Factories, warehouses and building sites have heavy, dull carrying jobs in places laid out for people: aisles, benches, racks and low beams. Wheeled carriers can't serve them all, and people wear out doing the work. We need an industrial bipedal humanoid robot that picks up a load with two arms, walks with it on a flat dry floor and sets it down. Loads are taken by bars, tubes or handles. Plain boxes are held between both hands for short moves only.

It works beside trained staff, who must be able to stop it at the machine. It must not throw its load when stopped. Our test bay and service bay lift it by two M8 eye bolts (DIN 580), which must screw into the robot. One person changes the battery between shifts.

We expect to build 50 a year for pilot customers, and the design will change, so money sunk in tooling must stay small.

| Need | Target or limit |
|---|---|
| Payload, both hands together | 23 kg |
| Load centre ahead of the shoulders, carried continuously | 400 mm |
| Bars and handles to be gripped | up to 100 mm across |
| Running time on one charge | 5 h at 280 W average |
| Supply | 48 V nominal, never above 60 V DC |
| Mass with battery | 72 kg |
| Height, standing straight | 1,900 mm at most |
| Protection | IP20, indoors |
| Emergency stop | on the robot, stop category 1 |
| Battery change | one person, 5 minutes |
| Volume | 50 a year |
| Cost to build | 80,000 dollars each |
| Tooling, in all | 30,000 dollars |

## Design

**What 23 kg does to the joints**

I start with the arms. Each hand holds 11.5 kg, or 113 N. With the upper arm hanging and the forearm level, the load sits 472 mm ahead of the elbow and 490 mm ahead of the shoulder. The elbow needs 113 x 0.472 = 53 N m for the load and about 10 for the forearm and hand (4 kg at a quarter of a metre), so 63 N m all the time.

For the legs I must assume a total mass. My running tally is about 85 kg, not the 72 wanted, so I size for 108 kg with the load, or 1,060 N. Squatting on both feet with the knees 200 mm ahead of the weight, each knee needs 530 x 0.2 = 106 N m. On one leg at 300 mm it needs 318 N m for a moment.

**One drive, four sizes**

A robot with 29 axes is mostly drives. Twenty-nine separate designs would sink the cost aim, so I draw one cartridge in four sizes: a bought frameless motor, strain wave gear and crossed roller bearing in turned housings, with its driver board behind. A tube runs through the middle for the cable. An outside loop would need slack for 180 degrees of wrist roll and would catch on racks.

The largest size, at 120 to 1 and 70% efficiency, gives 1.4 x 84 = 118 N m rated and 328 peak. It drives hip pitch and knee, but 318 of 328 N m is too close on an estimated mass: the parts must be weighed before release. The next size, at 160 to 1 and 65%, gives 130 and 204 N m for shoulder pitch, shoulder roll and hip roll. Standing on one leg, the hip carries some 82 kg at 133 mm sideways and the free leg's 13 kg at about 370 mm. That is about 154 N m: above the rating, but within the peak for the length of a step.

The elbow settles a detail. The third size with its 10 mm motor gives 0.5 x 104 = 52 N m, too little for 63. A 14 mm motor gives 73, and the gear then limits it to 64. The smallest size gives 35 N m at the wrist, where the load at 250 mm takes 28 and the hand about 2.

Waist yaw and hip yaw turn about upright axes and mainly move inertia, so I give them 35 N m rated and 98 peak, which turning with the load has to prove. They carry the body overhung, though, so they get an 88 mm output bearing instead of 70.

**Keeping weight out of the shin**

The plain way is a drive at each joint. At the ankle, the pitch drive's bought parts alone weigh 1.1 kg, 716 mm below the hip. On the knee's axis, at 351 mm, their swing inertia is a quarter of that. So the ankle drive sits at the knee and works the foot by a 76 mm crank and a 365 mm link.

That takes the knee drive's place. Two cartridges end to end would be 192 mm long, and the thigh with its outer cover is 127 mm deep at most. I put the knee drive 178 mm below the hip instead, and lead its torque to the shin by two 65 mm levers and a rod that form a parallelogram. The levers stand 23 degrees off dead centre with the knee straight, so the rod sees 328 / (0.065 x sin 23°) = 12.9 kN at peak. Its weakest section, the two 5 x 10 mm sides of an eye, then carries 129 MPa, about a quarter of 7075-T6's yield strength; fatigue there is still to be worked out.

The ankle's 204 N m peak can shift the foot's pressure 204 / 1,060 = 192 mm forward, nearly to the end of the foot plate at 218. Ankle roll uses the smallest cartridge: 70 N m moves the pressure 66 mm sideways, past the plate's 40 mm half width. A stirrup carries the front end of the roll axis, so body weight doesn't tilt that drive's bearing.

The foot plate goes into a bought running shoe. A moulded sole would need a tool, and a worn shoe can be replaced anywhere.

**Waist, torso and hands**

For waist pitch and roll I could stack two drives. One of the largest would give 118 N m about one axis and weigh 1.8 kg in bought parts. Two of the third size weigh 1.2 kg together. They work a cross joint through cranks and rods, and with 1.8 turns of crank to one of pitch they give 2 x 1.8 x 52 = 187 N m rated. The carried load, 413 mm ahead of the cross, needs 93. Bending down takes more, a sum I still owe. The price is that toward the ends of pitch the rods leave less roll.

The torso is a box of bolted aluminium plates round the battery. The hood's top stands at 1,690 mm with straight legs. A head and neck of 250 mm would break the height limit, so there is no head: two cameras and a lidar sit on the chest, and a third camera looks out of the pelvis.

Fingers would add drives at the end of the arm, where they cost most in torque and money. The loads have bars and handles, so I use a rigid C-shaped hand with a 114 mm mouth, and rubber pads outside for boxes.

**Making fifty**

Dies for limb castings and cover mouldings would eat the tooling money, so limbs are milled from 7075-T6 and covers sintered in PA12. Milling asks for pockets open to the cutter, with 10.5 mm corner radii where they are deep. It allows 2 mm walls. The thigh is the same front and back, so one program serves both legs. Sintering lets covers carry their own bosses and ribs. Torso sheets are laser cut.

**Power, cables and stopping**

Five hours at 280 W is 1,400 Wh. A 48 V, 30 Ah pack would hold 1,440, but a walking robot can't run its pack flat, and cells wear. So the pack has eight strings of 13 instead of six: 40 Ah, or 1,920 Wh new and 1,536 when worn to 80%, for 1.8 kg more. Its 104 cells lie across the case in four banks, 280 x 110 x 132 mm in all, which leaves room for the protection board at one end. Computer, sensors, fans and boards take about 110 W, which leaves some 170 for the motors. Braking joints push energy back, so a chopper switches in a resistor above 57 V.

A chain of leads in each limb runs from driver board to driver board through the hollow drives. A lead's lugs and plug pass an 8 mm grommet one after the other, so leads are finished and tested before they go in.

The stop button tells the controller to set the load down and crouch. After 3 s either of two timers drops the contactor. So far I fit no brakes, to save mass and cost: the drivers short their motors, and the joints sink slowly.

**Assembly and service**

Cartridges are built and tested first, then legs and arms as units. The legs hang on the pelvis, the torso's floor goes on the cross with the waist drives under it, the other plates follow, and the arms bolt on. Covers come off with screws. For a battery change, four wing screws free the chest panel and two M5 screws free the pack, which slides out of a blind-mating socket.

**Check against the brief**

- Payload, 23 kg: met standing with the load at 400 mm, as the next line shows; not shown at 490 mm, where the elbow's 63 of 64 N m rests on a guessed forearm mass, to be checked on the scales; missed walking with it, for want of larger yaw bearings. With straight arms the shoulder needs about 134 N m against 130 rated, so that is for seconds only. There the load alone puts 23 x 9.81 x 0.875 = 197 N m on the waist yaw bearing, whose working limit is 187. Walking with the load 490 mm out puts about as much on the hip yaw bearing of the standing leg: 154 N m sideways and some 130 forward. Both bear three times their limit standing still, but their life is my risk. Both need the hip roll's 110 mm bearing, good for 313 N m, and a pelvis, hip brackets, neck and lower yoke to suit.
- Load centre, 400 mm: met standing; missed walking, for want of the same bearings. At 400 mm the hip yaw bearing of the standing leg still takes 154 N m sideways and some 110 forward, together 189 against its limit of 187. With the forearm lowered to 400 mm the elbow needs about 51 of its 64 N m; at 490 mm it needs 63, which leaves no margin.
- Bars, 100 mm: met, with a 114 mm mouth. Squeezing a 23 kg box at a friction of 0.6 takes about 105 N m at the arm yaw, against 52 rated and 120 peak. It also puts about 78 N m on the forearm's roll bearing, whose working limit is 64: short moves only. Holding boxes is missed all the same: a slip would drop the box on someone's feet, so each hand needs a ledge that carries it from below. A ledge's weight lies beside the forearm's roll axis and can turn that joint when the power is off, so it has to be worked out together with the brakes. Rigid hands can't tilt a box onto the ledges, so it must stand on battens, where it is picked up and where it is set down.
- Running time: to be tested. At an average of 280 W the worn pack lasts 1,536 / 280 = 5.5 h, so five hours leave 136 Wh in it. With 30 Ah it would be 5.1 h, and that only from a new pack run flat. The average must be measured with the brakes, which draw current to stay open.
- 60 V limit: to be tested under hard braking.
- Mass, 72 kg: missed, at an estimated 85 kg, and the brakes, larger bearings and ledges that this list asks for come on top. The knee's 328 N m carry 111 kg on one leg at 300 mm, load included, so if they add more than 3 kg the robot must step with its knees less bent. Most of the surplus would have to come out of drives and legs. I know no cheap cure, so I ask the buyer: may it weigh more, or should it carry less?
- Height: met, 1,724 mm to the top of the handle against 1,900.
- IP20: to be tested with the finger probe.
- Stop: missed for want of brakes. It is category 1 by layout, which is to be tested, but the sinking after power-off is a real weakness. It can bring robot and load down on someone, so every drive that holds up either needs a spring-applied brake. That adds mass, and length that doesn't fit under the thigh covers: they must stand further out, and the arms' clearance must be checked again. Bars lie loose in the open hands: a test must show that they stay in during a stop, or the hands need a latch. The model below doesn't have the brakes, the larger yaw bearings, the ledges or a hoisting brace without slots yet, and I won't release it without them.
- Hoisting: the bolts fit, but the strength isn't shown. Two posts under the hood take the M8 eye bolts, rated 140 kg each. With 85 kg hanging, the strips beside the slots in the brace below bear up to 417 N x 48 mm / 128 mm³ = 156 MPa. A jerk can double that, and 6061-T6 yields at about 275, so the slots must be closed.
- Battery change: to be tested; it needs one hex key. Pulling the pack also ends the shorting of the motors, so without brakes the robot must first hang from the hoist.
- Volume, cost and tooling: not costed; I need quotes to set against 80,000 dollars each and 30,000 for tooling. The shared cartridge, rigid hands, bought shoes and lack of dies serve them.

One tight spot remains: with the toes fully down, the ankle link passes its crank's fork by only about a millimetre. I'll add up the tolerances, deepen the fork if they use that up, and check it on the first leg.

design.py (build123d, millimetres) builds the pieces and their assembly, and ends with product, the parts list, where each made piece names the folder of its shop programs. Part 1 of 5:

FILE: design.py
"""A headless industrial biped with 29 driven axes. It faces -y; its left side is +x."""

import functools
import math
from collections import defaultdict
from types import SimpleNamespace as Sizes

from build123d import *


ADD, CUT, KEEP = Mode.ADD, Mode.SUBTRACT, Mode.INTERSECT
X, Y, Z = Vector(1, 0, 0), Vector(0, 1, 0), Vector(0, 0, 1)
FAR = 700  # past any piece
LEAD = 0.5  # lead-in chamfer of bores and spigots
BUTTON = "ISO7380"
BIG_CUTTER = 10.5  # corner radius of deep pockets
SKIN = 2  # wall of milled shells
CABLE_HOLE, GROMMET_BORE = 12, 8  # no cable way is narrower than the grommet's bore
BUSH_WALL, BUSH_LONG, END_PLAY = 1, 12, 0.1
BUSH_OVER, RUNNING = 0.03, 0.03  # wrapped bushes (ISO 3547) are sold oversize for an H7 seat of their own size, and take an f7 pin
PITCH = {2: 0.4, 2.5: 0.45, 3: 0.5, 4: 0.7, 5: 0.8, 6: 1.0, 8: 1.25, 16: 1.0, 22: 1.5}
CLEARANCE = {2: 2.4, 2.5: 2.9, 3: 3.4, 4: 4.5, 5: 5.5, 6: 6.6, 8: 9}
HEAD = {2: 3.8, 2.5: 4.5, 3: 5.5, 4: 7, 5: 8.5, 6: 10, 8: 13}
INSERT = {2.5: 6, 3: 6, 4: 8, 5: 10}  # lengths of heat-set inserts
COUNTERBORE = {2: 4.4, 2.5: 5.2, 3: 6.5, 4: 8.2, 5: 9.5, 6: 11, 8: 15}


# ---------------------------------------------------------------- sketches and features

def polar(r, degrees, u=0, v=0):
    return u + r * math.cos(math.radians(degrees)), v + r * math.sin(math.radians(degrees))


def around(n, first=0):
    return [first + 360 * k / n for k in range(n)]


def both(corners):
    """The corners of a right half, followed by their mirror images."""
    return [*corners, *((-c[0], *c[1:]) for c in reversed(corners) if c[0])]


def closed(runs):
    """A face from (start, middle, end) arcs and single points, joined by lines."""
    edges = []
    for run, after in zip(runs, runs[1:] + runs[:1]):
        if len(run) == 3:
            edges.append(Edge.make_three_point_arc(*run))
        if (after[0] - run[-1]).length > 1e-6:
            edges.append(Edge.make_line(run[-1], after[0]))
    face = Face(Wire(edges))
    return face if face.normal_at().Z > 0 else -face


def outline(*corners):
    """A polygon through (u, v) corners; (u, v, r) rounds that corner."""
    points, runs = [Vector(*c[:2]) for c in corners], []
    for k, (corner, p) in enumerate(zip(corners, points)):
        if len(corner) < 3 or not corner[2]:
            runs.append((p,))
            continue
        back, on = (points[k - 1] - p).normalized(), (points[(k + 1) % len(points)] - p).normalized()
        half = math.acos(back.dot(on)) / 2
        run = corner[2] / math.tan(half)
        runs.append((p + back * run, p + (back + on).normalized() * corner[2] * (1 / math.sin(half) - 1), p + on * run))
    return closed(runs)


def wrap(*circles):
    """A band drawn anticlockwise round (u, v, r) circles; r = 0 is a corner, a negative r a hollow."""
    ways, runs = [], []
    for a, b in zip(circles, circles[1:] + circles[:1]):
        ways.append(math.degrees(math.atan2(b[1] - a[1], b[0] - a[0]) - math.acos((a[2] - b[2]) / math.dist(a[:2], b[:2]))))
    for k, (u, v, r) in enumerate(circles):
        turn = (ways[k] - ways[k - 1]) % 360 - 360 * (r < 0)
        runs.append(tuple(Vector(*polar(r, ways[k - 1] + turn * t, u, v)) for t in ((0, 0.5, 1) if r else (0,))))
    return closed(runs)


def disc(d, u=0, v=0):
    return Face(Wire.make_circle(d / 2, Plane((u, v, 0))))


def rect(u0, u1, v0, v1, r=0):
    return outline((u0, v0, r), (u1, v0, r), (u1, v1, r), (u0, v1, r))


def slot(a, b, d):
    return wrap((*a, d / 2), (*b, d / 2))


def softened(face, radius):
    """What a cutter of that radius clears of a pocket."""
    return Face(face.faces()[0].outer_wire().offset_2d(-radius).offset_2d(radius))


def ribbed(face, ribs, radius=BIG_CUTTER):
    """A pocket that leaves ribs and bosses standing at its wall."""
    return softened(face - ribs, radius)


def sector(r0, r1, middle, span, radius):
    """A window between two radii, about the origin."""
    wedge = outline((0, 0), *(polar(2 * r1, middle + k * span / 2) for k in (-1, 0, 1)))
    return softened((disc(2 * r1) - disc(2 * r0)) & wedge, radius)


def prism(sketch, along, a, b, mode=ADD):
    """Extrudes from a to b along "x" (sketch in y, z), "y" (x, z), "z" (x, y) or a plane's normal."""
    plane = {"x": Plane.YZ.offset(a), "y": Plane.XZ.offset(-b), "z": Plane.XY.offset(a)}[along] if isinstance(along, str) else along.offset(a)
    extrude([plane * face for face in (sketch if isinstance(sketch, list) else [sketch])], b - a, dir=plane.z_dir, mode=mode)


def spun(profile, at=Plane.XY):
    """The solid that (diameter, height) corners sweep about the plane's normal."""
    return Solid.revolve(at * (Plane.XZ * outline(*((c[0] / 2, *c[1:]) for c in profile))), 360, Axis(at.origin, at.z_dir))


def turned(profile, at=Plane.XY, mode=ADD):
    add([spun(profile, plane) for plane in (at if isinstance(at, list) else [at])], mode=mode)


def blend(sections, mode=ADD, ruled=True):
    add(Solid.make_loft([(plane * face).outer_wire() for plane, face in sections], ruled), mode=mode)


def tube(bore, d, a, b):
    return [(bore, a), (d, a), (d, b), (bore, b)]


def drill(seats, d, depth, above=0):
    turned(tube(0, d, -depth, above), seats, CUT)


def fit_bore(seats, d, depth):
    """A reamed or bored seat, with its lead-in."""
    turned([(0, -depth), (d, -depth), (d, -LEAD), (d + 2 * LEAD, 0), (0, 0)], seats, CUT)


def slice_off(point, normal):
    """Takes away what lies beyond a plane."""
    prism(rect(-FAR, FAR, -FAR, FAR), Plane(point, z_dir=normal), 0, FAR, CUT)


def seat(point, normal, across=None):
    normal = Vector(normal).normalized()
    return Plane(point, x_dir=across or (Y if abs(normal.X) > 0.9 else X - normal * normal.X), z_dir=normal)


def seats(along, at, spots, way=1):
    """Seats at "x", "y" or "z" = at, facing that way, on spots given as for prism."""
    k = "xyz".index(along)
    return [seat((*spot[:k], at, *spot[k:]), (X, Y, Z)[k] * way) for spot in spots]


def pairs(spots):
    return [(side * u, v) for u, v in spots for side in (1, -1)]


def circle_of(at, pcd, angles, height=0):
    return [Plane(at.from_local_coords((*polar(pcd / 2, a), height)), at.x_dir, at.z_dir) for a in angles]


class Screws:
    """A set of like screws: each seat is where a head bears; grip is what they pass before the thread."""

    def __init__(self, m, length, grip, seats, kind="ISO4762"):
        self.m, self.length, self.grip, self.seats, self.kind = m, length, grip, seats, kind

    def clear(self, sink=0):
        d, wide = CLEARANCE[self.m], max(COUNTERBORE[self.m], 2.1 * self.m * (self.kind == BUTTON))
        head = [(d, 0), (wide, 0), (wide, sink), (0, sink)] if sink else [(d, 0), (0, 0)]
        turned([(0, -self.grip - 1), (d, -self.grip - 1), *head], self.seats, CUT)

    def tap(self):
        pitch = PITCH[self.m]
        end, core = self.length + 1.5 * pitch, self.m - pitch
        floor = end + 2 * pitch
        turned([(0, -floor - 0.18 * core), (core, -floor), (core, -end), (self.m, -end), (self.m, 0), (0, 0)], self.seats, CUT)

    def sockets(self):
        """The holes of heat-set inserts, in a printed piece."""
        drill(self.seats, self.m + 1, max(self.length, self.grip + INSERT[self.m]) + 1)

    def tap_through(self, thickness):
        turned(tube(0, self.m, -self.grip - thickness, 0), self.seats, CUT)


def other_side(screws):
    return Screws(screws.m, screws.length, screws.grip, [seat((-p.origin.X, p.origin.Y, p.origin.Z), (-p.z_dir.X, p.z_dir.Y, p.z_dir.Z)) for p in screws.seats], screws.kind)


def on_both_sides(screws):
    return Screws(screws.m, screws.length, screws.grip, screws.seats + other_side(screws).seats, screws.kind)


def thread(male, m, a, b):
    return {"male": male, "d": m, "pitch": PITCH[m], "from": a, "to": b}


def mirrored(piece):
    with BuildPart() as other:
        add(piece)
        mirror(about=Plane.YZ, mode=Mode.REPLACE)
    return other.part


def make_screw(kind, m, length):
    with BuildPart() as screw:
        if kind == BUTTON:
            high = 0.55 * m
            turned([(0, -length), (m, -length), (m, 0), (1.9 * m, 0), (1.9 * m, 0.15 * m), (1.5 * m, 0.4 * m), (0.8 * m, high), (0, high)])
        else:
            high = m
            turned([(0, -length), (m, -length), (m, 0), (HEAD[m], 0), (HEAD[m], high), (0, high)])
        prism(outline(*(polar((0.36 if kind == BUTTON else 0.48) * m, a) for a in around(6))), "z", 0.45 * high, high, CUT)
    return screw.part


def make_ring(bore, d, a, b):
    with BuildPart() as ring:
        turned(tube(bore, d, a, b))
    return ring.part


def make_grommet():
    with BuildPart() as grommet:
        turned([(GROMMET_BORE, -2), (CABLE_HOLE + 0.1, -2), (CABLE_HOLE + 0.1, 0), (15, 0), (15, 1.2, 0.6), (GROMMET_BORE, 1.2, 0.6)])
    return grommet.part


def make_flanged_bush(bore, flange):
    with BuildPart() as bush:
        turned([(bore, 0), (flange, 0), (flange, -BUSH_WALL), (bore + 2 * BUSH_WALL + BUSH_OVER, -BUSH_WALL), (bore + 2 * BUSH_WALL + BUSH_OVER, -BUSH_LONG), (bore, -BUSH_LONG)])
    return bush.part


def make_bearing_ring(bore, d, width, inner):
    """The rolling elements are drawn as a ridge of the inner ring."""
    race, crest = (bore + (d - bore) * k + 0.2 * (not inner) for k in (0.24, 0.56))
    back = bore if inner else d
    with BuildPart() as ring:
        turned([(back, 0), (race, 0), (race, 0.25 * width), (crest, 0.5 * width), (race, 0.75 * width), (race, width), (back, width)])
    return ring.part


# ---------------------------------------------------------------- joint drives
# Four sizes of one cartridge: crossed roller output bearing, strain wave set, frameless motor, two encoder
# rings and a driver board round a cable tube. z = 0 is the output bearing's face
# The grease is kept in by the output bearing's lip seal, a V-ring on the cable tube, the sealed rotor bearings, and flange sealant on the stack's spigots.

REGISTER = 1.5  # depth of the spigots that centre the stack
FIT = 0.04  # play of a spigot
PRESS, CAM_PRESS = 0.02, 0.06  # the wave generator has a ground H7 bore
GLUE_GAP = 0.05
BOARD = 1.6
DRIVER_BORE = 1.5  # how much wider a driver board's hole is than the cable tube
OUTPUT = 1  # the inner ring stands proud by this
PILOT = 2.5
DOWEL_PROUD = 4
CUP_FIT = 0.02  # the flexspline is centred on a ground spigot of the output bearing
CUP_PINS, CUP_PIN_LONG, CUP_PIN_DEEP = (90, -90), 10, 7  # in the two large sizes, hardened pins between its screws take its torque.
SHIELD, TERMINALS = 8, 6.5  # from the motor housing to the driver board, and what stands on that
WAVE_SPRING, SLIDING = 0.8, 0.02  # the front rotor bearing locates the shaft; the rear one slides in its seat, against a wave spring
RETAINED = 0.02  # play for the retaining compound that holds both rings of the front bearing against the wave generator's thrust.
TUBE_STEP = 0.5  # the shoulder of the output's encoder ring
OUTPUT_RING, MOTOR_RING, RING_WEB = (0.4, 2.4), 1.4, (2.9, 3.7)  # heights over the driver board
WIDE_FLANGE = 5


def drive_sizes(longer=0, **given):
    s = Sizes(**given, given=given, longer=longer, name=f"Drive{given['size']}")
    s.motor_name, s.front_name, s.core, s.wide, s.deeper = s.name + " long" * bool(longer), s.name, s, False, 0
    s.spline = s.ring - OUTPUT + s.cup
    s.motor = s.spline + s.spline_width
    s.wall = s.motor + 2.5
    s.stack = s.wall + 1 + s.overhang
    s.stack_end = s.stack + s.stack_length
    s.end = s.stack_end + s.overhang + 1
    s.front_bearing, s.rear_bearing = s.wall - s.bearing[2], s.end + 2 - s.bearing[2]
    s.nose = s.front_bearing - 1
    s.board = s.end + SHIELD
    s.length = s.board + BOARD + TERMINALS
    s.bolt_holes = sorted({*s.ties, *(() if s.flange else s.mounts)})
    s.tie_screws = Screws(s.bolt, s.tie_length, s.motor - s.tie_sink, circle_of(Plane.XY, s.pcd, s.ties, -s.tie_sink))
    s.rear_screws = Screws(s.rear_bolt, 14, SHIELD + BOARD, circle_of(seat((0, 0, -s.board - BOARD), -Z), s.rear_pcd, around(3, 0)))
    # Each angle sensor has a track of its own: the output's beside the rim of its small ring, the motor's far outside it, under the rim of a dished one.
    s.output_ring, s.motor_ring = s.tube / 2 + 2.5, (s.tube / 2 + 10, s.tube / 2 + 12.5)
    s.output_sensor, s.motor_sensor = s.output_ring + 2.25, sum(s.motor_ring) / 2
    return s


def lengthened(s, longer):
    """The same cartridge round a longer motor of the same speed; what lies behind the stator moves back."""
    k = 1 + longer / s.stack_length
    grown = {key: round(k * s.given[key], 2) for key in ("motor_torque", "motor_peak", "amps")}
    return drive_sizes(longer, **{**s.given, **grown, "stack_length": s.stack_length + longer, "grams": (*s.grams[:5], round(s.grams[5] * (0.75 * k + 0.25)), round(s.grams[6] * k))})


def widened(s, tie_length, tie_sink, **front):
    """The same gear and motor behind a larger output bearing, for a joint that carries a limb overhung. Its gear housing has a flange, and is screwed to the link from behind."""
    deeper = front["ring"] - s.ring
    ties = Screws(s.bolt, tie_length, s.motor - s.ring - tie_sink, circle_of(Plane.XY, s.pcd, s.bolt_holes, -front["ring"] - tie_sink))
    return Sizes(**{**vars(s), **front, "core": s, "wide": True, "deeper": deeper, "front_name": f"{s.name} wide", "length": s.length + deeper, "tie_screws": ties, "tie_sink": tie_sink, "bolt_holes": s.mounts})


def geared(s, ratio, efficiency, rated, peak, kind=""):
    """A cartridge with a reducer that bears these torques, on average and at the peak: it gives what the weaker of motor and reducer gives."""
    gain = ratio * efficiency
    s = Sizes(**{**vars(s), "ratio": ratio, "gear_torque": rated, "reducer": s.name + kind, "speed": round(s.rpm * 6 / ratio),
                 "rated": round(min(s.motor_torque * gain, rated)), "peak": round(min(s.motor_peak * gain, peak))})
    s.peak_amps = s.amps * s.peak / gain / s.motor_torque
    return s


LEG = drive_sizes(
    size=32, d=110, ring=17, race=84, pcd=100, bolt=5, ties=(120, 240), mounts=around(6, 30), tie_length=55, tie_sink=6, mount_length=65, flange=0, pin=60, tilt=313,
    out_pcd=64, out_bolt=6, outs=around(6, 30), pilot=44, dowel=5, boss=80, register=90,
    cup=24, teeth=81.3, spline_width=14, cup_boss=52, cup_bore=26, cup_pcd=40, cup_bolt=6, cups=around(6), cup_pin=5,
    stator=85, gap=63, rotor=51, stack_length=13, overhang=5.5, rim=2.2, can=98, rear_pcd=91.4, rear_bolt=2.5,
    bearing=(30, 42, 7), bearing_name="6806", shaft_bore=25.5, hub_holes=(12, 7), tube=24, tube_bore=22,
    motor_torque=1.4, motor_peak=3.9, rpm=4100, amps=16, phase_pitch=12.2, way=37, grams=(300, 250, 445, 150, 200, 332, 120))
SHOULDER = drive_sizes(
    size=25, d=85, ring=14, race=62, pcd=75, bolt=4, ties=(120, 240), mounts=around(6, 30), tie_length=45, tie_sink=6, mount_length=55, flange=0, pin=50, tilt=156,
    out_pcd=48, out_bolt=5, outs=around(6, 30), pilot=32, dowel=4, boss=61, register=68.5,
    cup=22, teeth=63.5, spline_width=10, cup_boss=40, cup_bore=20, cup_pcd=30, cup_bolt=6, cups=around(6), cup_pin=4,
    stator=70, gap=51, rotor=40, stack_length=18, overhang=5, rim=2, can=81, rear_pcd=75.2, rear_bolt=2.5,
    bearing=(20, 32, 7), bearing_name="6804", shaft_bore=16.5, hub_holes=(10, 6.8), tube=15, tube_bore=13,
    motor_torque=1.25, motor_peak=3.5, rpm=4100, amps=14, phase_pitch=12.2, way=25, grams=(180, 140, 210, 84, 95, 270, 112))
WAIST = drive_sizes(
    size=20, d=70, ring=12, race=51, pcd=63.5, bolt=3, ties=(120, 240), mounts=around(6, 30), tie_length=40, tie_sink=6, mount_length=50, flange=0, pin=45, tilt=91,
    out_pcd=39, out_bolt=5, outs=around(6, 30), pilot=25, dowel=3, boss=50, register=57,
    cup=21.5, teeth=50.8, spline_width=7.5, cup_boss=32, cup_bore=16, cup_pcd=24, cup_bolt=5, cups=around(8, 22.5), cup_pin=None,
    stator=60, gap=43, rotor=33, stack_length=10, overhang=4.5, rim=1.8, can=69.6, rear_pcd=64.4, rear_bolt=2,
    bearing=(17, 26, 5), bearing_name="6803", shaft_bore=14, hub_holes=(10, 4.8), tube=13, tube_bore=11,
    motor_torque=0.5, motor_peak=1.4, rpm=4000, amps=5.5, phase_pitch=8.4, way=18, grams=(110, 80, 105, 45, 58, 138, 54))
WRIST = drive_sizes(
    size=17, d=60, ring=12, race=44, pcd=54, bolt=3, ties=around(4, 45), mounts=around(4, 45), tie_length=40, tie_sink=4, mount_length=10, flange=74, pin=26, tilt=64,
    out_pcd=34, out_bolt=4, outs=around(4, 45), pilot=22, dowel=3, boss=46, register=48.8,
    cup=21.5, teeth=43.2, spline_width=6.5, cup_boss=27, cup_bore=12.5, cup_pcd=20, cup_bolt=4, cups=around(8, 22.5), cup_pin=None,
    stator=50, gap=35, rotor=26, stack_length=14, overhang=4, rim=1.6, can=59.6, rear_pcd=54.4, rear_bolt=2,
    bearing=(15, 24, 5), bearing_name="6802", shaft_bore=11.5, hub_holes=None, tube=10.5, tube_bore=8.5,
    motor_torque=0.42, motor_peak=1.2, rpm=3800, amps=4.4, phase_pitch=8.4, way=CABLE_HOLE, grams=(80, 65, 75, 30, 36, 112, 49))
# The two large motors have the fast winding, and the three small reducers are of the high torque series.
LEG, SHOULDER, WAIST, WRIST = geared(LEG, 120, 0.7, 216, 353), geared(SHOULDER, 100, 0.7, 140, 204), geared(WAIST, 100, 0.7, 64, 107), geared(WRIST, 120, 0.7, 51, 70)
HOIST, LIFTER = geared(SHOULDER, 160, 0.65, 140, 204, " slow"), geared(WAIST, 160, 0.65, 64, 120, " slow")  # where the payload is held up
CARRIER = geared(lengthened(WAIST, 4), 160, 0.65, 64, 120, " slow")  # the elbow, which bears it all the way
# tilt: the moment that an output bearing may carry in use, N m; standing still it bears three times as much.
YAW_BEARING = dict(d=88, ring=13, race=67, pcd=79, bolt=4, mount_length=25, register=73, out_pcd=54, out_bolt=5, pilot=36, dowel=4, boss=65, tilt=187, covers=(), pin=28, grams=(190, 135, *WAIST.grams[2:]))
ROLL_BEARING = dict({key: getattr(LEG, key) for key in ("d", "ring", "race", "pcd", "bolt", "register", "out_pcd", "out_bolt", "pilot", "dowel", "boss", "tilt", "way")},
                    mount_length=30, covers=around(3, 60), pin=30, grams=(*LEG.grams[:2], *HOIST.grams[2:]))
SWIVEL, ARM_SWIVEL, HIP = widened(WAIST, 30, 4, **YAW_BEARING), widened(LIFTER, 30, 4, **YAW_BEARING), widened(HOIST, 30, 7, **ROLL_BEARING)  # waist and hip yaw; arm yaw; hip roll
DRIVES = (LEG, SHOULDER, HOIST, LIFTER, CARRIER, WRIST, SWIVEL, ARM_SWIVEL, HIP)
FLANGE, FLANGE_PCD = 4, 67.5  # the wrist drive is fixed by a flange on its gear housing
LIP, LIP_GRIP = 9, 4  # the others stand against a lip of their link
BORE_PLAY = 0.2


def dowel_seat(s, at=Plane.XY, height=OUTPUT):
    return circle_of(at, s.out_pcd, [0], height)


def pin_seat(s, at=Plane.XY):
    """The foot of the hardened pin that keys the circular spline to the gear housing and, where the drive has no flange, to the link."""
    return circle_of(at, s.core.pcd, [0], -s.motor - s.deeper)[0]


def pin_hole(s, at=Plane.XY, high=0):
    drill(pin_seat(s, at), s.core.bolt + 0.05, 0, s.motor + s.deeper + high)


def cup_screws(s):
    return Screws(s.cup_bolt, 10, 3, circle_of(seat((0, 0, -s.ring - 2), -Z), s.cup_pcd, s.cups))


def cup_pins(s):
    """The feet of the flexspline's pins, in the output bearing's inner ring."""
    return circle_of(seat((0, 0, OUTPUT - s.ring + CUP_PIN_DEEP), -Z), s.cup_pcd, CUP_PINS) if s.cup_pin else []


def tube_stop(s):
    return OUTPUT - PILOT - 1.5 - s.deeper


def make_output_outer_ring(s):
    with BuildPart() as ring:
        turned([(s.race + 0.4, 0), (s.d - 2 * LEAD, 0), (s.d, -LEAD), (s.d, -s.ring), (s.register, -s.ring), (s.register, 2 - s.ring), (s.race + 0.4, 2 - s.ring)])
        drill(circle_of(Plane.XY, s.pcd, s.bolt_holes), CLEARANCE[s.bolt], s.ring)
        if not s.wide:
            drill(s.tie_screws.seats, HEAD[s.bolt] + 0.2, 0, s.tie_sink)
        if not (s.wide or s.flange):
            pin_hole(s)
    return ring.part


def make_output_inner_ring(s):
    back, floor, spigot, bore = OUTPUT - s.ring, OUTPUT - PILOT - 0.5, s.cup_bore - CUP_FIT, s.tube + GLUE_GAP
    with BuildPart() as ring:
        turned([(s.pilot, OUTPUT), (s.race, OUTPUT), (s.race, back), (spigot, back), (spigot, back - 2.2), (spigot - 0.6, back - 2.5), (bore, back - 2.5), (bore, tube_stop(s)),
                (s.tube_bore, tube_stop(s)), (s.tube_bore, floor - LEAD), (s.tube_bore + 2 * LEAD, floor), (s.pilot, floor)])
        drill(circle_of(Plane.XY, s.out_pcd, s.outs, OUTPUT), s.out_bolt, s.ring - 1)
        drill(dowel_seat(s), s.dowel, 6)
        cup_screws(s).tap_through(8.5)
        for at in cup_pins(s):
            drill(at, s.cup_pin, 0, CUP_PIN_DEEP)
    return ring.part


def output_threads(s):
    front = [thread(False, s.out_bolt, p.origin, p.origin - Z * (s.ring - 1)) for p in circle_of(Plane.XY, s.out_pcd, s.outs, OUTPUT)]
    return front + [thread(False, s.cup_bolt, p.origin + Z * 3, p.origin + Z * 11.5) for p in cup_screws(s).seats]


def make_circular_spline(s):
    a, b = -s.spline, -s.motor
    with BuildPart() as ring:
        turned([(s.register, a), (s.d, a), (s.d, b), (s.register, b), (s.register, b + 2), (s.teeth + 0.8, b + 2), (s.teeth + 0.8, a - 2), (s.register, a - 2)])
        drill(circle_of(Plane.XY, s.pcd, s.bolt_holes), CLEARANCE[s.bolt], s.motor)
        drill(pin_seat(s), s.bolt, 0, s.spline_width)
    return ring.part


def make_flexspline(s):
    face, mouth = OUTPUT - s.ring, 2 - s.motor
    with BuildPart() as cup:
        turned([(s.cup_bore, face), (s.cup_boss, face), (s.cup_boss, face - 2.4), (s.teeth + 0.4, face - 2.4), (s.teeth + 0.4, mouth), (s.teeth - 1.4, mouth), (s.teeth - 1.4, face - 3), (s.cup_bore, face - 3)])
        cup_screws(s).clear()
        for at in cup_pins(s):
            drill(at, s.cup_pin + CUP_FIT, 0, CUP_PIN_LONG)
    return cup.part


def make_wave_generator(s):
    bore, hub, dish, rim = s.bearing[0] - 1, 1 - s.nose, s.bearing[1] + 7, 2.2 - s.motor
    with BuildPart() as cam:
        turned([(bore, hub + 7), (bore + 8, hub + 7), (bore + 8, hub + 3), (s.teeth - 1.6, hub + 3), (s.teeth - 1.6, rim), (dish, rim), (dish, hub), (bore, hub)])
    return cam.part


def make_tube_seal(s):
    """It is stretched onto the cable tube, and its lip presses on the ground face of the wave generator's hub."""
    face, lip, bore = 8 - s.nose, s.bearing[0] + 4, s.tube - 0.5
    with BuildPart() as seal:
        turned([(bore, face + 2), (bore, face + 5), (s.tube + 5, face + 5), (s.tube + 5, face + 2.6), (s.tube + 2.4, face + 2.2), (lip, face + 0.6), (lip, face - 0.15), (lip - 1, face - 0.15)])
    return seal.part


def make_gear_housing(s):
    core, a, b = s.core, -s.ring, -s.spline - s.deeper
    front, rear, mouth, bore = s.register - FIT, core.register - FIT, max(s.teeth + 2.5, s.race + 1.5), max(s.teeth + 2.5, core.race + 1.5)
    waist, collar = core.pcd - CLEARANCE[core.bolt] - 1, a - (s.tie_sink + 3 if s.wide else 7 if s.flange else 3)
    across, thick = (s.d, WIDE_FLANGE) if s.wide else (s.flange, FLANGE)
    flange = [(across, a), (across, a - thick), (core.d, a - thick)] if across else [(s.d, a)]
    with BuildPart() as housing:
        turned([(mouth, a + REGISTER), (front - 0.6, a + REGISTER), (front, a + REGISTER - 0.3), (front, a), *flange, (core.d, collar), (waist, collar), (waist, b + 3), (core.d, b + 3), (core.d, b),
                (rear, b), (rear, b - REGISTER + 0.3), (rear - 0.6, b - REGISTER), (bore, b - REGISTER), *[(bore, a), (mouth, a)] * s.wide])
        drill(circle_of(Plane.XY, core.pcd, core.bolt_holes, a), CLEARANCE[core.bolt], a - b)
        pin_hole(s)
        if across:
            drill(circle_of(Plane.XY, s.pcd if s.wide else FLANGE_PCD, s.mounts, a), CLEARANCE[mount_screws(s, Plane.XY).m], thick)
        if s.wide:
            drill(s.tie_screws.seats, HEAD[core.bolt] + 0.2, 0, s.tie_sink + REGISTER)
        if s.wide and s.covers:
            drill(circle_of(Plane.XY, s.pcd, s.covers, a), 3, thick)
    return housing.part


def make_motor_housing(s):
    face, spigot, nose, seat_d, bore = -s.motor, s.register - FIT, s.bearing[1] + 5, s.bearing[1] + RETAINED, s.stator + GLUE_GAP
    room = s.stator - 2 * s.rim + 1.5
    engaged = s.tie_length - s.tie_screws.grip if s.flange else s.mount_length - s.motor - LIP_GRIP
    collar = face - engaged - 3.5 * PITCH[s.bolt] - 2
    step = [(s.d, collar), (s.stator + 3.5, collar), (s.stator + 3.5, 7 - s.end), (s.can, 7 - s.end)]
    with BuildPart() as housing:
        turned([(seat_d - 3, -s.nose), (nose, -s.nose), (nose, face + REGISTER), (spigot - 0.6, face + REGISTER), (spigot, face + REGISTER - 0.3), (spigot, face), (s.d, face), *step,
                (s.can, -s.end), (bore + 2 * LEAD, -s.end), (bore, LEAD - s.end), (bore, -s.stack), (room, -s.stack), (room, -s.wall),
                (seat_d + 2 * LEAD, -s.wall), (seat_d, LEAD - s.wall), (seat_d, -s.front_bearing), (seat_d - 3, -s.front_bearing)])
        if not s.flange:
            prism([sector(s.stator / 2 + 2, s.d / 2 + 12, a, 44, 4.5) for a in around(3, 60)], "z", -s.end, face - 3, CUT)
        Screws(s.bolt, engaged, 0, circle_of(Plane.XY, s.pcd, s.bolt_holes, face)).tap()
        s.rear_screws.tap()
    return housing.part


def make_stator(s):
    a, b, coil = -s.stack, -s.stack_end, s.stator - 2 * s.rim
    with BuildPart() as stator:
        turned([(s.gap + 1, a + s.overhang), (coil, a + s.overhang), (coil, a), (s.stator, a), (s.stator, b), (coil, b), (coil, b - s.overhang), (s.gap + 1, b - s.overhang), (s.gap + 1, b), (s.gap, b), (s.gap, a), (s.gap + 1, a)])
    return stator.part


def make_rotor(s):
    return make_ring(s.rotor, s.gap - 1.2, -s.stack_end, -s.stack)


def make_rotor_shaft(s):
    journal, cam, shoulder, hub = s.bearing[0] + PRESS / 2, s.bearing[0] - 1 + CAM_PRESS, s.bearing[0] + 2.5, s.rotor - GLUE_GAP
    bonded, tip, tail = s.bearing[0] - RETAINED, 8 - s.nose, RING_WEB[0] - s.board
    with BuildPart() as shaft:
        turned([(s.shaft_bore, tip), (cam - 0.6, tip), (cam, tip - LEAD), (cam, 1 - s.nose), (bonded - 0.6, 1 - s.nose), (bonded, 0.5 - s.nose), (bonded, -s.wall), (shoulder, -s.wall), (shoulder, 2 - s.stack),
                (s.rotor + 3, 2 - s.stack), (s.rotor + 3, -s.stack), (hub, -s.stack), (hub, LEAD - s.stack_end), (hub - 2 * LEAD, -s.stack_end), (shoulder, -s.stack_end), (shoulder, -s.rear_bearing),
                (journal, -s.rear_bearing), (journal, tail + 0.4), (journal - 0.6, tail), (s.shaft_bore, tail)])
        if s.hub_holes:  # they lighten the rotor
            count, d = s.hub_holes
            drill(circle_of(Plane.XY, shoulder + d + 0.6, around(count), 2 - s.stack), d, s.stack_length + 2)
    return shaft.part


def phase_leads(s):
    """Where the motor's three leads pass the end shield, and are soldered into the driver board."""
    x = round(2.6 - math.sqrt((s.stator / 2) ** 2 - s.phase_pitch ** 2), 1)
    return [(x, k * s.phase_pitch) for k in (1, 0, -1)]


def thermistor_lead(s):
    return polar(s.stator / 2 - 4, 136)


def make_end_shield(s):
    face, spigot, boss, seat_d = -s.end, s.stator + GLUE_GAP - FIT, s.bearing[1] + 5, s.bearing[1] + SLIDING
    floor = face - 2 - WAVE_SPRING
    with BuildPart() as shield:
        turned([(seat_d, -s.rear_bearing - LEAD), (seat_d + 2 * LEAD, -s.rear_bearing), (boss, -s.rear_bearing), (boss, face + 0.7), (spigot - 0.6, face + 0.7), (spigot, face + 0.4), (spigot, face), (s.can, face), (s.can, -s.board),
                (s.stator - 1, -s.board), (s.stator - 1, floor - 0.8), (seat_d - 3, floor - 0.8), (seat_d - 3, floor), (seat_d, floor)])
        prism(ribbed(disc(s.can - 3), [disc(s.rear_bolt + 2.4, *polar(s.rear_pcd / 2, a)) for a in around(3)], 3.5), "z", -s.board, floor - 0.8, CUT)
        drill(circle_of(seat((0, 0, -s.board), -Z), s.rear_pcd, around(3)), CLEARANCE[s.rear_bolt], SHIELD)
        drill(seats("z", face + 1, [*phase_leads(s), thermistor_lead(s)]), 2.4, 5)
        prism([sector(boss / 2 + 0.5, s.stator / 2 - 1.5, a, 58, 3.5) for a in (-118, -50, 18, 86)], "z", floor - 0.8, face + 0.7, CUT)
    return shield.part


def make_wave_spring(s):
    """Drawn flat, as high as it stands when fitted."""
    return make_ring(s.bearing[1] - 4, s.bearing[1] - 0.4, -s.end - 2 - WAVE_SPRING, -s.end - 2)


def make_cable_tube(s):
    a, b, d, step, shoulder = tube_stop(s), -s.board - BOARD, s.tube, s.tube - TUBE_STEP, OUTPUT_RING[1] - s.board
    with BuildPart() as pipe:
        turned([(s.tube_bore, a - 0.3), (s.tube_bore + 0.6, a), (d - 0.6, a), (d, a - 0.3), (d, shoulder), (step, shoulder), (step, b + 0.3), (step - 0.6, b), (s.tube_bore + 0.6, b), (s.tube_bore, b + 0.3)])
    return pipe.part


def make_motor_encoder_ring(s):
    """A steel dish, bonded on the shaft against the rear bearing; its rim is the magnet."""
    bore, hub, (inner, outer) = s.bearing[0] + GLUE_GAP, s.bearing[0] + 2.5, (2 * r for r in s.motor_ring)
    under, over, rim, top = *(h - s.board for h in (*RING_WEB, MOTOR_RING)), -s.end - 2
    with BuildPart() as ring:
        turned([(bore, under), (inner, under), (inner, rim), (outer, rim), (outer, over), (hub, over), (hub, top), (bore, top)])
    return ring.part


def make_output_encoder_ring(s):
    return make_ring(s.tube - TUBE_STEP + GLUE_GAP, 2 * s.output_ring, *(h - s.board for h in OUTPUT_RING))


def terminals(s):
    """The threads and places of the link's plus and minus on a driver board."""
    return [(m, (5.4 * way, s.can / 2 - 8.3)) for m, way in ((3, -1), (4, 1))]


def make_driver_board(s):
    with BuildPart() as board:
        turned(tube(s.tube + DRIVER_BORE, s.can, 0, BOARD))
        drill(circle_of(Plane.XY, s.rear_pcd, around(3), BOARD), s.rear_bolt + 0.2, BOARD)
        drill(seats("z", BOARD, phase_leads(s)), 1.4, BOARD)
        for m, spot in terminals(s):
            drill(seats("z", BOARD, [spot]), {3: 3.2, 4: 4.3}[m], BOARD)
    return board.part


def behind_flange(s, at, m, length, grip, angles, stand_off=0):
    return Screws(m, length, grip, [Plane(p.origin, p.x_dir, -p.z_dir) for p in circle_of(at, s.pcd, angles, -s.ring - WIDE_FLANGE - stand_off)])


def mount_screws(s, at):
    if s.flange:
        return Screws(4, s.mount_length, FLANGE, circle_of(at, FLANGE_PCD, s.mounts, -s.ring))
    if s.wide:
        return behind_flange(s, at, s.bolt, s.mount_length, s.ring + WIDE_FLANGE, s.mounts)
    return Screws(s.bolt, s.mount_length, s.motor + LIP_GRIP, circle_of(at, s.pcd, s.mounts, LIP_GRIP))


def output_screws(s, at, grip):
    return Screws(s.out_bolt, min(n for n in (10, 12, 14, 16, 18, 20, 22, 25, 30, 35, 40, 45, 50) if n >= grip + 1.3 * s.out_bolt), grip, circle_of(at, s.out_pcd, s.outs, OUTPUT + grip))


def drive_bore(s, at, depth, lip=LIP, lead=True):
    """The bore that centres a drive, with the lip or the tapped face that fixes it. Where no tool reaches for a lead-in, the chamfer of the output bearing serves."""
    bore, screws = s.d + BORE_PLAY, mount_screws(s, at)
    if s.flange:
        face = -s.ring - FLANGE
        turned([(0, face), (bore + 2 * LEAD, face), (bore, face - LEAD), (bore, -depth), (0, -depth)], at, CUT)
        screws.tap()
        return
    turned([(0, lip), (s.race + 2, lip), (s.race + 2, 0), (bore, 0), *([(bore, LEAD - depth), (bore + 2 * LEAD, -depth)] if lead else [(bore, -depth)]), (0, -depth)], at, CUT)
    if s.wide:
        screws.tap_through(lip)
    else:
        Screws(s.bolt, 0, LIP_GRIP - 1, screws.seats).clear(lip - LIP_GRIP)
        drill(circle_of(at, s.pcd, [0], lip), s.bolt + 0.05, lip)


def output_boss(s, at, high):
    """The boss and pilot that sit on a drive's output."""
    pilot, low = s.pilot - FIT, OUTPUT - PILOT
    turned([(0, low), (pilot - 2 * LEAD, low), (pilot, low + LEAD), (pilot, OUTPUT), (s.boss, OUTPUT), (s.boss, high), (0, high)], at)


def output_holes(s, at, grip, through, sink=0, way=None):
    output_screws(s, at, grip).clear(sink)
    drill(dowel_seat(s, at), s.dowel + 0.05, 0, DOWEL_PROUD + 1)
    drill(at, way or s.way, PILOT, through)


def drive_ribs(s, angles, u=0, v=0):
    """The ribs that centre a drive and take the screws of its flange."""
    return [slot(polar(s.d / 2 + 4.3, a, u, v), polar(60, a, u, v), 8.4) for a in angles]


# ---------------------------------------------------------------- hip
# The frames of hip bracket, hip elbow and thigh have their origin where the roll and pitch axes cross.

HIP_X, HIP_Y, HIP_YAW_BACK, PELVIS_UP = 133, -14, 34, 98
THIGH, SHIN, ANKLE_HEIGHT = 351, 365, 228
THIGH_LEAN, KNEE_BEND = 2.5, 17
HIP_Z = ANKLE_HEIGHT + THIGH * math.cos(math.radians(THIGH_LEAN)) + SHIN * math.cos(math.radians(THIGH_LEAN + KNEE_BEND))

HIP_ROLL_FACE, HIP_PITCH_FACE = 73, 96
BRACKET_R, BRACKET_BACK, BRACKET_TOP, BRACKET_UNDER, BRACKET_HALF, HOOD_FRONT, HIP_DRUM_BACK = 63, 78, PELVIS_UP - 2, 87, 46, 28, 169
HIP_YAW = seat((0, HIP_YAW_BACK, PELVIS_UP + LIP), -Z, Y)
HIP_ROLL = seat((0, HIP_ROLL_FACE, 0), -Y, Z)
HIP_YAW_GRIP, HIP_CABLE = PELVIS_UP + LIP - OUTPUT - BRACKET_UNDER, 69
HIP_GROMMET = seat((0, HIP_ROLL_FACE - LIP, HIP_CABLE), -Y)
HIP_DRUM_SCREWS = behind_flange(HIP, HIP_ROLL, 3, 8, 4, HIP.covers, 4)


def make_hip_bracket():
    front = HIP_ROLL_FACE - LIP
    half = BRACKET_HALF
    with BuildPart() as bracket:
        prism(wrap((0, 0, BRACKET_R), (half, BRACKET_TOP, 0), (-half, BRACKET_TOP, 0)), "y", HOOD_FRONT, BRACKET_BACK)
        prism(wrap((0, 0, BRACKET_R - 4), (110, -BRACKET_R, 0), (110, BRACKET_UNDER, 0), (-35, BRACKET_UNDER - BIG_CUTTER, BIG_CUTTER)), "y", 0, front, CUT)
        prism(outline((0, -40), (HOOD_FRONT, -12), (front, -48), (front, -80), (0, -80)), "x", -70, 70, CUT)
        prism(wrap((0, HIP_YAW_BACK, half), (half, front, 0), (-half, front, 0)), "z", BRACKET_UNDER, BRACKET_TOP)
        output_boss(SWIVEL, HIP_YAW, PELVIS_UP + LIP - BRACKET_TOP)
        output_holes(SWIVEL, HIP_YAW, HIP_YAW_GRIP, HIP_YAW_GRIP + 2, way=30)
        drive_bore(HIP, HIP_ROLL, BRACKET_BACK - HIP_ROLL_FACE)
        drill(HIP_GROMMET, CABLE_HOLE, BRACKET_BACK - front)  # cable way
    return bracket.part


def make_hip_drum():
    at, long, d = seat((0, BRACKET_BACK, 0), Y, Z), HIP_DRUM_BACK - BRACKET_BACK, 2 * BRACKET_R
    with BuildPart() as drum:
        turned([(0, 0), (d, 0), (d, 48), (d - 1.2, 48.8), (d, 49.6), (d, long - 12), (d - 24, long + 4), (0, long + 4)], at)
        prism(slot((0, 50), (0, HIP_CABLE), 22), "y", BRACKET_BACK, BRACKET_BACK + 42)
        turned([(0, 0), (d - 4, 0), (d - 4, long - 13), (d - 26, long + 2), (0, long + 2)], at, CUT)
        prism(slot((0, 50), (0, HIP_CABLE), 18), "y", BRACKET_BACK, BRACKET_BACK + 40, CUT)
        turned(tube(0, 10.5, -4, HIP_DRUM_BACK - HIP_DRUM_SCREWS.seats[0].origin.Y), HIP_DRUM_SCREWS.seats)
        HIP_DRUM_SCREWS.clear(long)
    return drum.part


# ---------------------------------------------------------------- the mitred elbows of hip and shoulder
# Two tubes, along +x and +y, cut open at 45 degrees through the point where their axes cross.

MITRE = seat((0.5, 0.5, 0), (-1, -1, 0), Vector(1, -1, 0).normalized())
MITRE_CAP, MITRE_SCREW_ANGLE, MITRE_STEP, MITRE_REACH = 3, 45, 0.5, 117


def mitre_sizes(r, ends, drives, floors):
    s = Sizes(r=r, ends=ends, drives=drives, floors=floors, faces=(seat((ends[0] + 11, 0, 0), -X, Y), seat((0, ends[1] + 11, 0), -Y, X)))
    s.spot = polar(r - 6, MITRE_SCREW_ANGLE)
    s.screws = Screws(3, 6, 1.4, [Plane(MITRE.from_local_coords((u * math.sqrt(2), v, 1.4)), MITRE.x_dir, MITRE.z_dir) for u, v in pairs([s.spot, (s.spot[0], -s.spot[1])])], BUTTON)
    s.grip = 8
    return s


HIP_ELBOW = mitre_sizes(51, (HIP_PITCH_FACE - 11, HIP_ROLL_FACE - 11), (LEG, HIP), (79, 57))
SHOULDER_ELBOW = mitre_sizes(44, (74, 64), (SHOULDER, SHOULDER), (69, 59))

def make_mitred_elbow(s):
    rib, radii = polar(s.r - 6, MITRE_SCREW_ANGLE + 2), (s.r, s.r - MITRE_STEP)
    with BuildPart() as elbow:
        for along, end, r in zip("xy", s.ends, radii):
            prism(disc(2 * r), along, -s.r - 1, end)
        slice_off(MITRE.origin, MITRE.z_dir)
        s.screws.tap()
        for along, end, r, floor, drive, face in zip("xy", s.ends, radii, s.floors, s.drives, s.faces):
            ribs = lambda d: [disc(d + s.r - r, u, v) for u, v in pairs([rib, (rib[0], -rib[1])])]
            output_boss(drive, face, 11)
            prism(ribbed(disc(2 * (r - SKIN)), ribs(11)), along, -s.r - 1, min(floor, MITRE_REACH - s.r), CUT)
            if floor > MITRE_REACH - s.r:
                prism([ribbed(disc(2 * (r - SKIN) - 1) & rect(-s.r, 12, -s.r, s.r), ribs(12)), disc(56)], along, 0, floor, CUT)
            prism(disc(drive.out_pcd - COUNTERBORE[drive.out_bolt] - 3), along, 0, min(end + 6, MITRE_REACH + 18 - s.r), CUT)
            output_holes(drive, face, s.grip, 40, 24)
    return elbow.part


def make_mitre_cap(s):
    with BuildPart() as cap:
        prism(Face(Wire([Edge.make_ellipse(s.r * math.sqrt(2) - 1, s.r - 0.7)])), MITRE, 0, MITRE_CAP)
        s.screws.clear(MITRE_CAP)
    return cap.part


# ---------------------------------------------------------------- thigh
# A band round a web, on which three drives stand side by side under the outer covers: hip pitch on its own axis, ankle pitch on the knee's axis, the knee's drive between them.
# Under the inner cover a crank, a rod and a lever, which make a parallelogram, lead from that drive to the shin. The thigh is alike front and back, so it serves both legs.

HIP_R, KNEE_R, CREASE, THIGH_HALF = 73, 88, 178, 99
THIGH_IN, THIGH_WEB, THIGH_OUT, COVER_OUT, INNER_COVER = 71, (100, 103), 181, 198, 5.8
BAND_SLOPE, COVER_SLOPE = 4.7, 3.3
ANKLE_FACE, ANKLE_LIP = 91.5, 8.5
HIP_PITCH, KNEE_DRIVE, ANKLE_DRIVE = (seat((x, 0, z), -X, Z) for x, z in ((HIP_PITCH_FACE, 0), (HIP_PITCH_FACE, -CREASE), (ANKLE_FACE, -THIGH)))
KNEE_BEARING, KNEE_FACE, KNEE_RIM, KNEE_PCD, RING_PROUD = (100, 116, 8), 55, 7, 166, 0.15
KNEE = seat((KNEE_FACE, 0, -THIGH), -X, Z)  # the inner face of the knee's crossed roller bearing
KNEE_BOLTS, KNEE_DOWELS = (0, 82, 114, 147, 180, -147, -114, -82), (98, -98)
KNEE_CLAMP_SCREWS = Screws(3, 8, 2, circle_of(Plane.XY, 124, around(8, 22.5), 2), BUTTON)
# The lever stands 23 degrees off dead centre with the knee straight, and 27 fully bent. The rod pulls 2 kN in a step, and 13 kN with the drive's peak at the worst angle.
KNEE_LEVER, KNEE_LEVER_ANGLE, KNEE_ROD, ROD_PLANE, ROD_HALF, ROD_WAIST, ROD_EYE, FORK_PLAY, FORK_CHEEK = 65, 113, THIGH - CREASE, 77, 5, 13, 12, 0.3, 4
FORK_HALF = ROD_HALF + FORK_PLAY + FORK_CHEEK
FORK_EYE, FORK_HEEL, FORK_ROOM = (KNEE_LEVER, 0, ROD_EYE), (KNEE_LEVER - 5, -22, 9), ROD_EYE + 1.5
PIN_D, BUSH_D, PIN_PRESS, PIN_TIP = 12, 14, 0.04, 10
PIN_SEATS = (PIN_D - RUNNING - PIN_PRESS, PIN_TIP - PIN_PRESS)
THIGH_COVER_SPOTS = pairs([(83.5, -112), (88.5, -250)])
INNER_COVER_FIXING = Screws(3, 8, 3, seats("x", THIGH_IN - 3, THIGH_COVER_SPOTS, -1), BUTTON)


def knee_flange_screws(at):
    return Screws(5, 16, KNEE_RIM, circle_of(at, KNEE_PCD, KNEE_BOLTS, KNEE_FACE - THIGH_IN + KNEE_RIM))


def knee_dowels(at):
    return circle_of(at, KNEE_PCD, KNEE_DOWELS, KNEE_FACE - THIGH_IN)


def band_out(z):
    return THIGH_OUT + min(z + CREASE, 0) * math.tan(math.radians(BAND_SLOPE))


LOWER_RIM = (1, 0, -math.tan(math.radians(BAND_SLOPE)))  # square to the rim under the lower cover
UPPER_COVER_SPOTS, LOWER_COVER_SPOTS = pairs([(67.4, 9), (91.5, -160)]), pairs([(92.3, -205), (82.6, -357)])
UPPER_COVER_SCREWS, LOWER_COVER_SCREWS = (Screws(3, 8, 2, [seat((band_out(z) + 2, y, z), X) for y, z in spots], BUTTON) for spots in (UPPER_COVER_SPOTS, LOWER_COVER_SPOTS))


def thigh_outline(less=0):
    return wrap((0, 0, HIP_R - less), (less - THIGH_HALF, -CREASE, 0), (0, -THIGH, KNEE_R - less), (THIGH_HALF - less, -CREASE, 0))


def make_thigh():
    room = ribbed(thigh_outline(SKIN), [disc(7.4, y, z) for y, z in UPPER_COVER_SPOTS + LOWER_COVER_SPOTS])
    low, (web, floor), screws = -THIGH - KNEE_R - 4, THIGH_WEB, knee_flange_screws(KNEE)
    post, *bosses = ((p.origin.Y, p.origin.Z) for p in screws.seats + knee_dowels(KNEE))
    drums = [disc(LEG.d + 14, 0, -CREASE), disc(SHOULDER.d + 15, 0, -THIGH)]
    with BuildPart() as thigh:
        prism(thigh_outline(), "x", THIGH_IN, THIGH_OUT)
        prism(outline((web, 80), (web, -68, 14), (THIGH_IN, -94), (THIGH_IN - 9, -102), (THIGH_IN - 9, low), (band_out(low), low), (THIGH_OUT, -CREASE), (THIGH_OUT + 1, -CREASE + 12), (THIGH_OUT + 1, 80)), "y", -110, 110, KEEP)
        prism(room, "x", floor, THIGH_OUT, CUT)
        prism(ribbed(thigh_outline(SKIN) & rect(-110, 110, low, -97), [*(disc(9.5, *spot) for spot in bosses), *(disc(9, *spot) for spot in THIGH_COVER_SPOTS)], 6.5), "x", THIGH_IN, web, CUT)
        prism(slot((-5, post[1]), (5, post[1]), 9.5), "x", THIGH_IN, web)
        for top, at in ((-73, 97), (-81, 89), (-89, 80)):  # behind the ramp
            prism([ribbed(room & rect(*sorted((side * 6, side * 110)), -150, top), drums[:1]) for side in (1, -1)], "x", at, floor, CUT)
        for side in (1, -1):  # windows in the web
            for a, b in ((-335, -200), (-430, -365)):
                prism(ribbed(thigh_outline(12) & rect(*sorted((side * 18, side * 110)), a, b), drums, 6.5), "x", web, floor, CUT)
        for s, at, lip in ((LEG, HIP_PITCH, LIP), (LEG, KNEE_DRIVE, LIP), (SHOULDER, ANKLE_DRIVE, ANKLE_LIP)):
            turned(tube(0, s.d + 5, at.origin.X - web, lip), at)
            drive_bore(s, at, floor - at.origin.X, lip)
        drill(seats("x", floor, pairs([(14, -63)])), 5.5, floor - web + 1)  # they drain the hip drive's bay
        screws.tap()
        drill(knee_dowels(KNEE), 5 - PRESS, 8)
        INNER_COVER_FIXING.tap()
        UPPER_COVER_SCREWS.tap()
        LOWER_COVER_SCREWS.tap()
    return thigh.part


def cover_plane(x, slope):
    return Plane((x, 0, -CREASE), Y, (math.cos(math.radians(slope)), 0, -math.sin(math.radians(slope))))


def make_thigh_cover(lower):
    way, centre, r, screws = (-1, CREASE - THIGH - 0.6, KNEE_R, LOWER_COVER_SCREWS) if lower else (1, CREASE, HIP_R, UPPER_COVER_SCREWS)

    def sections(less, past):
        shape = lambda r, half: wrap((0, centre, r - less), (way * (less - half), -way * past, 0), (way * (half - less), -way * past, 0))
        return [(cover_plane(THIGH_OUT - less / 3, BAND_SLOPE * lower), shape(r, THIGH_HALF)), (cover_plane(COVER_OUT - less * 0.6, COVER_SLOPE * lower), shape(r - 14, THIGH_HALF - 28))]

    with BuildPart() as cover:
        blend(sections(0, 0))
        blend(sections(3, 1), CUT)
        for at in screws.seats:
            turned(tube(0, 9, -4, 3), at)
        blend(sections(0, 0), KEEP)
        screws.clear(20)
    return cover.part


def make_inner_cover():
    def shape(less):
        return (thigh_outline(less) & rect(-110, 110, -THIGH - 100, -93 - less)).faces()[0]

    def tray(wall):
        return [(Plane.YZ.offset(THIGH_IN - x), shape(less + wall)) for x, less in ((0, 1), (2, 1), (INNER_COVER - wall, 5))]

    with BuildPart() as cover:
        blend(tray(0))
        blend(tray(1.6), CUT)
        turned(tube(0, 9, -3, 1.5), INNER_COVER_FIXING.seats)
        prism([disc(2 * KNEE_R + 1, 0, -THIGH), rect(-110, 110, -THIGH - 100, -THIGH + 30)], "x", THIGH_IN - INNER_COVER, THIGH_IN, CUT)
        INNER_COVER_FIXING.clear(4)
    return cover.part


def make_knee_flange():
    """It closes the thigh at the knee, and holds the bearing's outer ring against a shoulder. The ring stands proud of its seat, so that the clamp bears on it."""
    back, (_, d, wide), seat_d = KNEE_FACE - THIGH_IN, KNEE_BEARING, KNEE_BEARING[1] + SLIDING
    with BuildPart() as flange:
        turned([(seat_d, -RING_PROUD - LEAD), (seat_d + 2 * LEAD, -RING_PROUD), (d + 15, -RING_PROUD), (KNEE_PCD - 9, back + KNEE_RIM), (2 * KNEE_R - 2, back + KNEE_RIM), (2 * KNEE_R, back + KNEE_RIM - 1), (2 * KNEE_R, back),
                (KNEE_PCD - 9, back), (KNEE_PCD - 9, -wide - 2.5), (d - 6, -wide - 2.5), (d - 6, -wide), (seat_d, -wide)])
        prism([sector(d / 2 + 2, d / 2 + 11.5, a, 33, 3.5) for a in around(8)], "z", -wide - 2.5, -5.5, CUT)
        knee_flange_screws(Plane.XY).clear()
        drill(knee_dowels(Plane.XY), 5.05, 0, KNEE_RIM)
        KNEE_CLAMP_SCREWS.tap()
    return flange.part


def make_knee_clamp():
    with BuildPart() as ring:
        turned(tube(KNEE_BEARING[1] - 6, KNEE_BEARING[1] + 16, 0, 3))
        KNEE_CLAMP_SCREWS.clear(1)
    return ring.part


def pin_bore(at, long, cheek):
    """For a link pin, which is pressed in until its shoulder meets the far cheek."""
    fit_bore(at, PIN_SEATS[0], long - cheek)
    drill(at, PIN_SEATS[1], long)


def make_link_pin(long, cheek):
    d = PIN_D - RUNNING
    with BuildPart() as pin:
        turned([(0, 0), (d - 0.6, 0), (d, -0.3), (d, cheek + 0.3 - long), (d - 0.6, cheek - long), (PIN_TIP, cheek - long), (PIN_TIP, LEAD - long), (PIN_TIP - 2 * LEAD, -long), (0, -long)])
    return pin.part


def knee_fork(hub, way):
    """An arm along +y with the fork of the rod, which lies on its one side (way: 1 inward, -1 outward); a rib and a bridge on the edge away from the rod carry the other cheek."""
    eye, heel, root = ((u, v * way, r) for u, v, r in (FORK_EYE, FORK_HEEL, (40, -17, 4)))
    span = lambda a, b: sorted((ROD_PLANE + way * a, ROD_PLANE + way * b))
    gap = ROD_HALF + FORK_PLAY
    prism(wrap(*[(0, 0, hub), eye, heel][::-way]), "x", *span(gap, FORK_HALF))
    prism(wrap(eye, heel), "x", *span(gap, -FORK_HALF))
    prism(wrap(heel, root), "x", *span(gap, -gap))
    prism(rect(0, 90, *sorted((-way * FORK_ROOM, way * 30))), "x", *span(gap, -gap), CUT)


KNEE_CRANK_OUTPUT, KNEE_CRANK_GRIP = seat((HIP_PITCH_FACE, 0, 0), -X, Y), 6.5
KNEE_PIN = seat((ROD_PLANE - FORK_HALF, KNEE_LEVER, 0), -X)
BUTTRESS_NOTCH, BUTTRESS_NOSE, BUTTRESS_FOOT, BUTTRESS_SEAT = 47.5, (30, -3, 5.5), (34, -29, 4), (23, 45, -16, 16)


def make_knee_crank():
    """The rod pulls beside the arm, so a buttress carries the fork on into the hub, which is solid under it. It passes between the rod and a screw's head."""
    gap, screws = ROD_HALF + FORK_PLAY, [polar(LEG.out_pcd / 2, a) for a in LEG.outs]
    buttress = wrap(FORK_HEEL, FORK_EYE, (BUTTRESS_NOTCH, 4.5 - FORK_ROOM, -4.5), BUTTRESS_NOSE, (*screws[-1], -6.5), BUTTRESS_FOOT)
    with BuildPart() as crank:
        knee_fork(LEG.boss / 2, 1)
        prism(buttress, "x", ROD_PLANE - FORK_HALF, ROD_PLANE + gap)
        prism(rect(BUTTRESS_NOTCH, 90, -FORK_ROOM, 30), "x", ROD_PLANE - gap, ROD_PLANE + gap, CUT)
        output_boss(LEG, KNEE_CRANK_OUTPUT, HIP_PITCH_FACE - ROD_PLANE - FORK_HALF)
        prism(ribbed(disc(LEG.boss - 5), [*(disc(15, *spot) for spot in screws), rect(*BUTTRESS_SEAT)], 4.5), "x", ROD_PLANE + gap, HIP_PITCH_FACE - OUTPUT - 5.5, CUT)
        output_holes(LEG, KNEE_CRANK_OUTPUT, KNEE_CRANK_GRIP, 20, 20, 38)
        pin_bore(KNEE_PIN, 2 * FORK_HALF, FORK_CHEEK)
    return crank.part


HUB_PCD, HUB_BOLTS, HUB_DOWELS, HUB_SPIGOT, RING_SHOULDER = 88, (15, 45, 135, 165, -165, -135, -45, -15), (90, -90), 2.5, KNEE_BEARING[0] + 4.5
LEVER_FACE = Plane((KNEE_FACE, 0, 0), (0, *polar(1, 90 - KNEE_LEVER_ANGLE)), -X)  # its x points up the shin
HUB_GRIP, HUB_SINK = 11, 2.5  # the heads are sunk, for the ankle crank sweeps over them


def hub_screws(at):
    """They draw the shin and the lever together, with the bearing's inner ring between them."""
    return Screws(5, 20, HUB_GRIP, circle_of(at, HUB_PCD, HUB_BOLTS, HUB_GRIP - HUB_SPIGOT))


def hub_dowels(at):
    return circle_of(at, HUB_PCD, HUB_DOWELS, -HUB_SPIGOT - END_PLAY)


def make_knee_lever():
    d, face, wide, screws = KNEE_BEARING[0] - SLIDING, -HUB_SPIGOT - END_PLAY, KNEE_BEARING[2], hub_screws(LEVER_FACE)
    bosses = [disc(10, p.origin.Y, p.origin.Z) for p in screws.seats + hub_dowels(LEVER_FACE)]
    with BuildPart() as lever:
        knee_fork(RING_SHOULDER / 2 + 0.5, -1)
        turned([(0, face), (d - 2 * LEAD, face), (d, face - LEAD), (d, -wide), (RING_SHOULDER, -wide), (RING_SHOULDER, KNEE_FACE - ROD_PLANE + FORK_HALF), (0, KNEE_FACE - ROD_PLANE + FORK_HALF)], LEVER_FACE)
        prism(ribbed(disc(HUB_PCD + 5), [*bosses, rect(35, 50, -30, 30)], 4.5), "x", KNEE_FACE, ROD_PLANE - ROD_HALF - FORK_PLAY, CUT)
        screws.tap()
        drill(hub_dowels(LEVER_FACE), 5 - PRESS, 8)
        pin_bore(KNEE_PIN, 2 * FORK_HALF, FORK_CHEEK)
    return lever.part


WAIST_FROM_EYE, WAIST_BLEND, BELLY_FROM_EYE, BELLY_BLEND = 36, 20, 120, 200
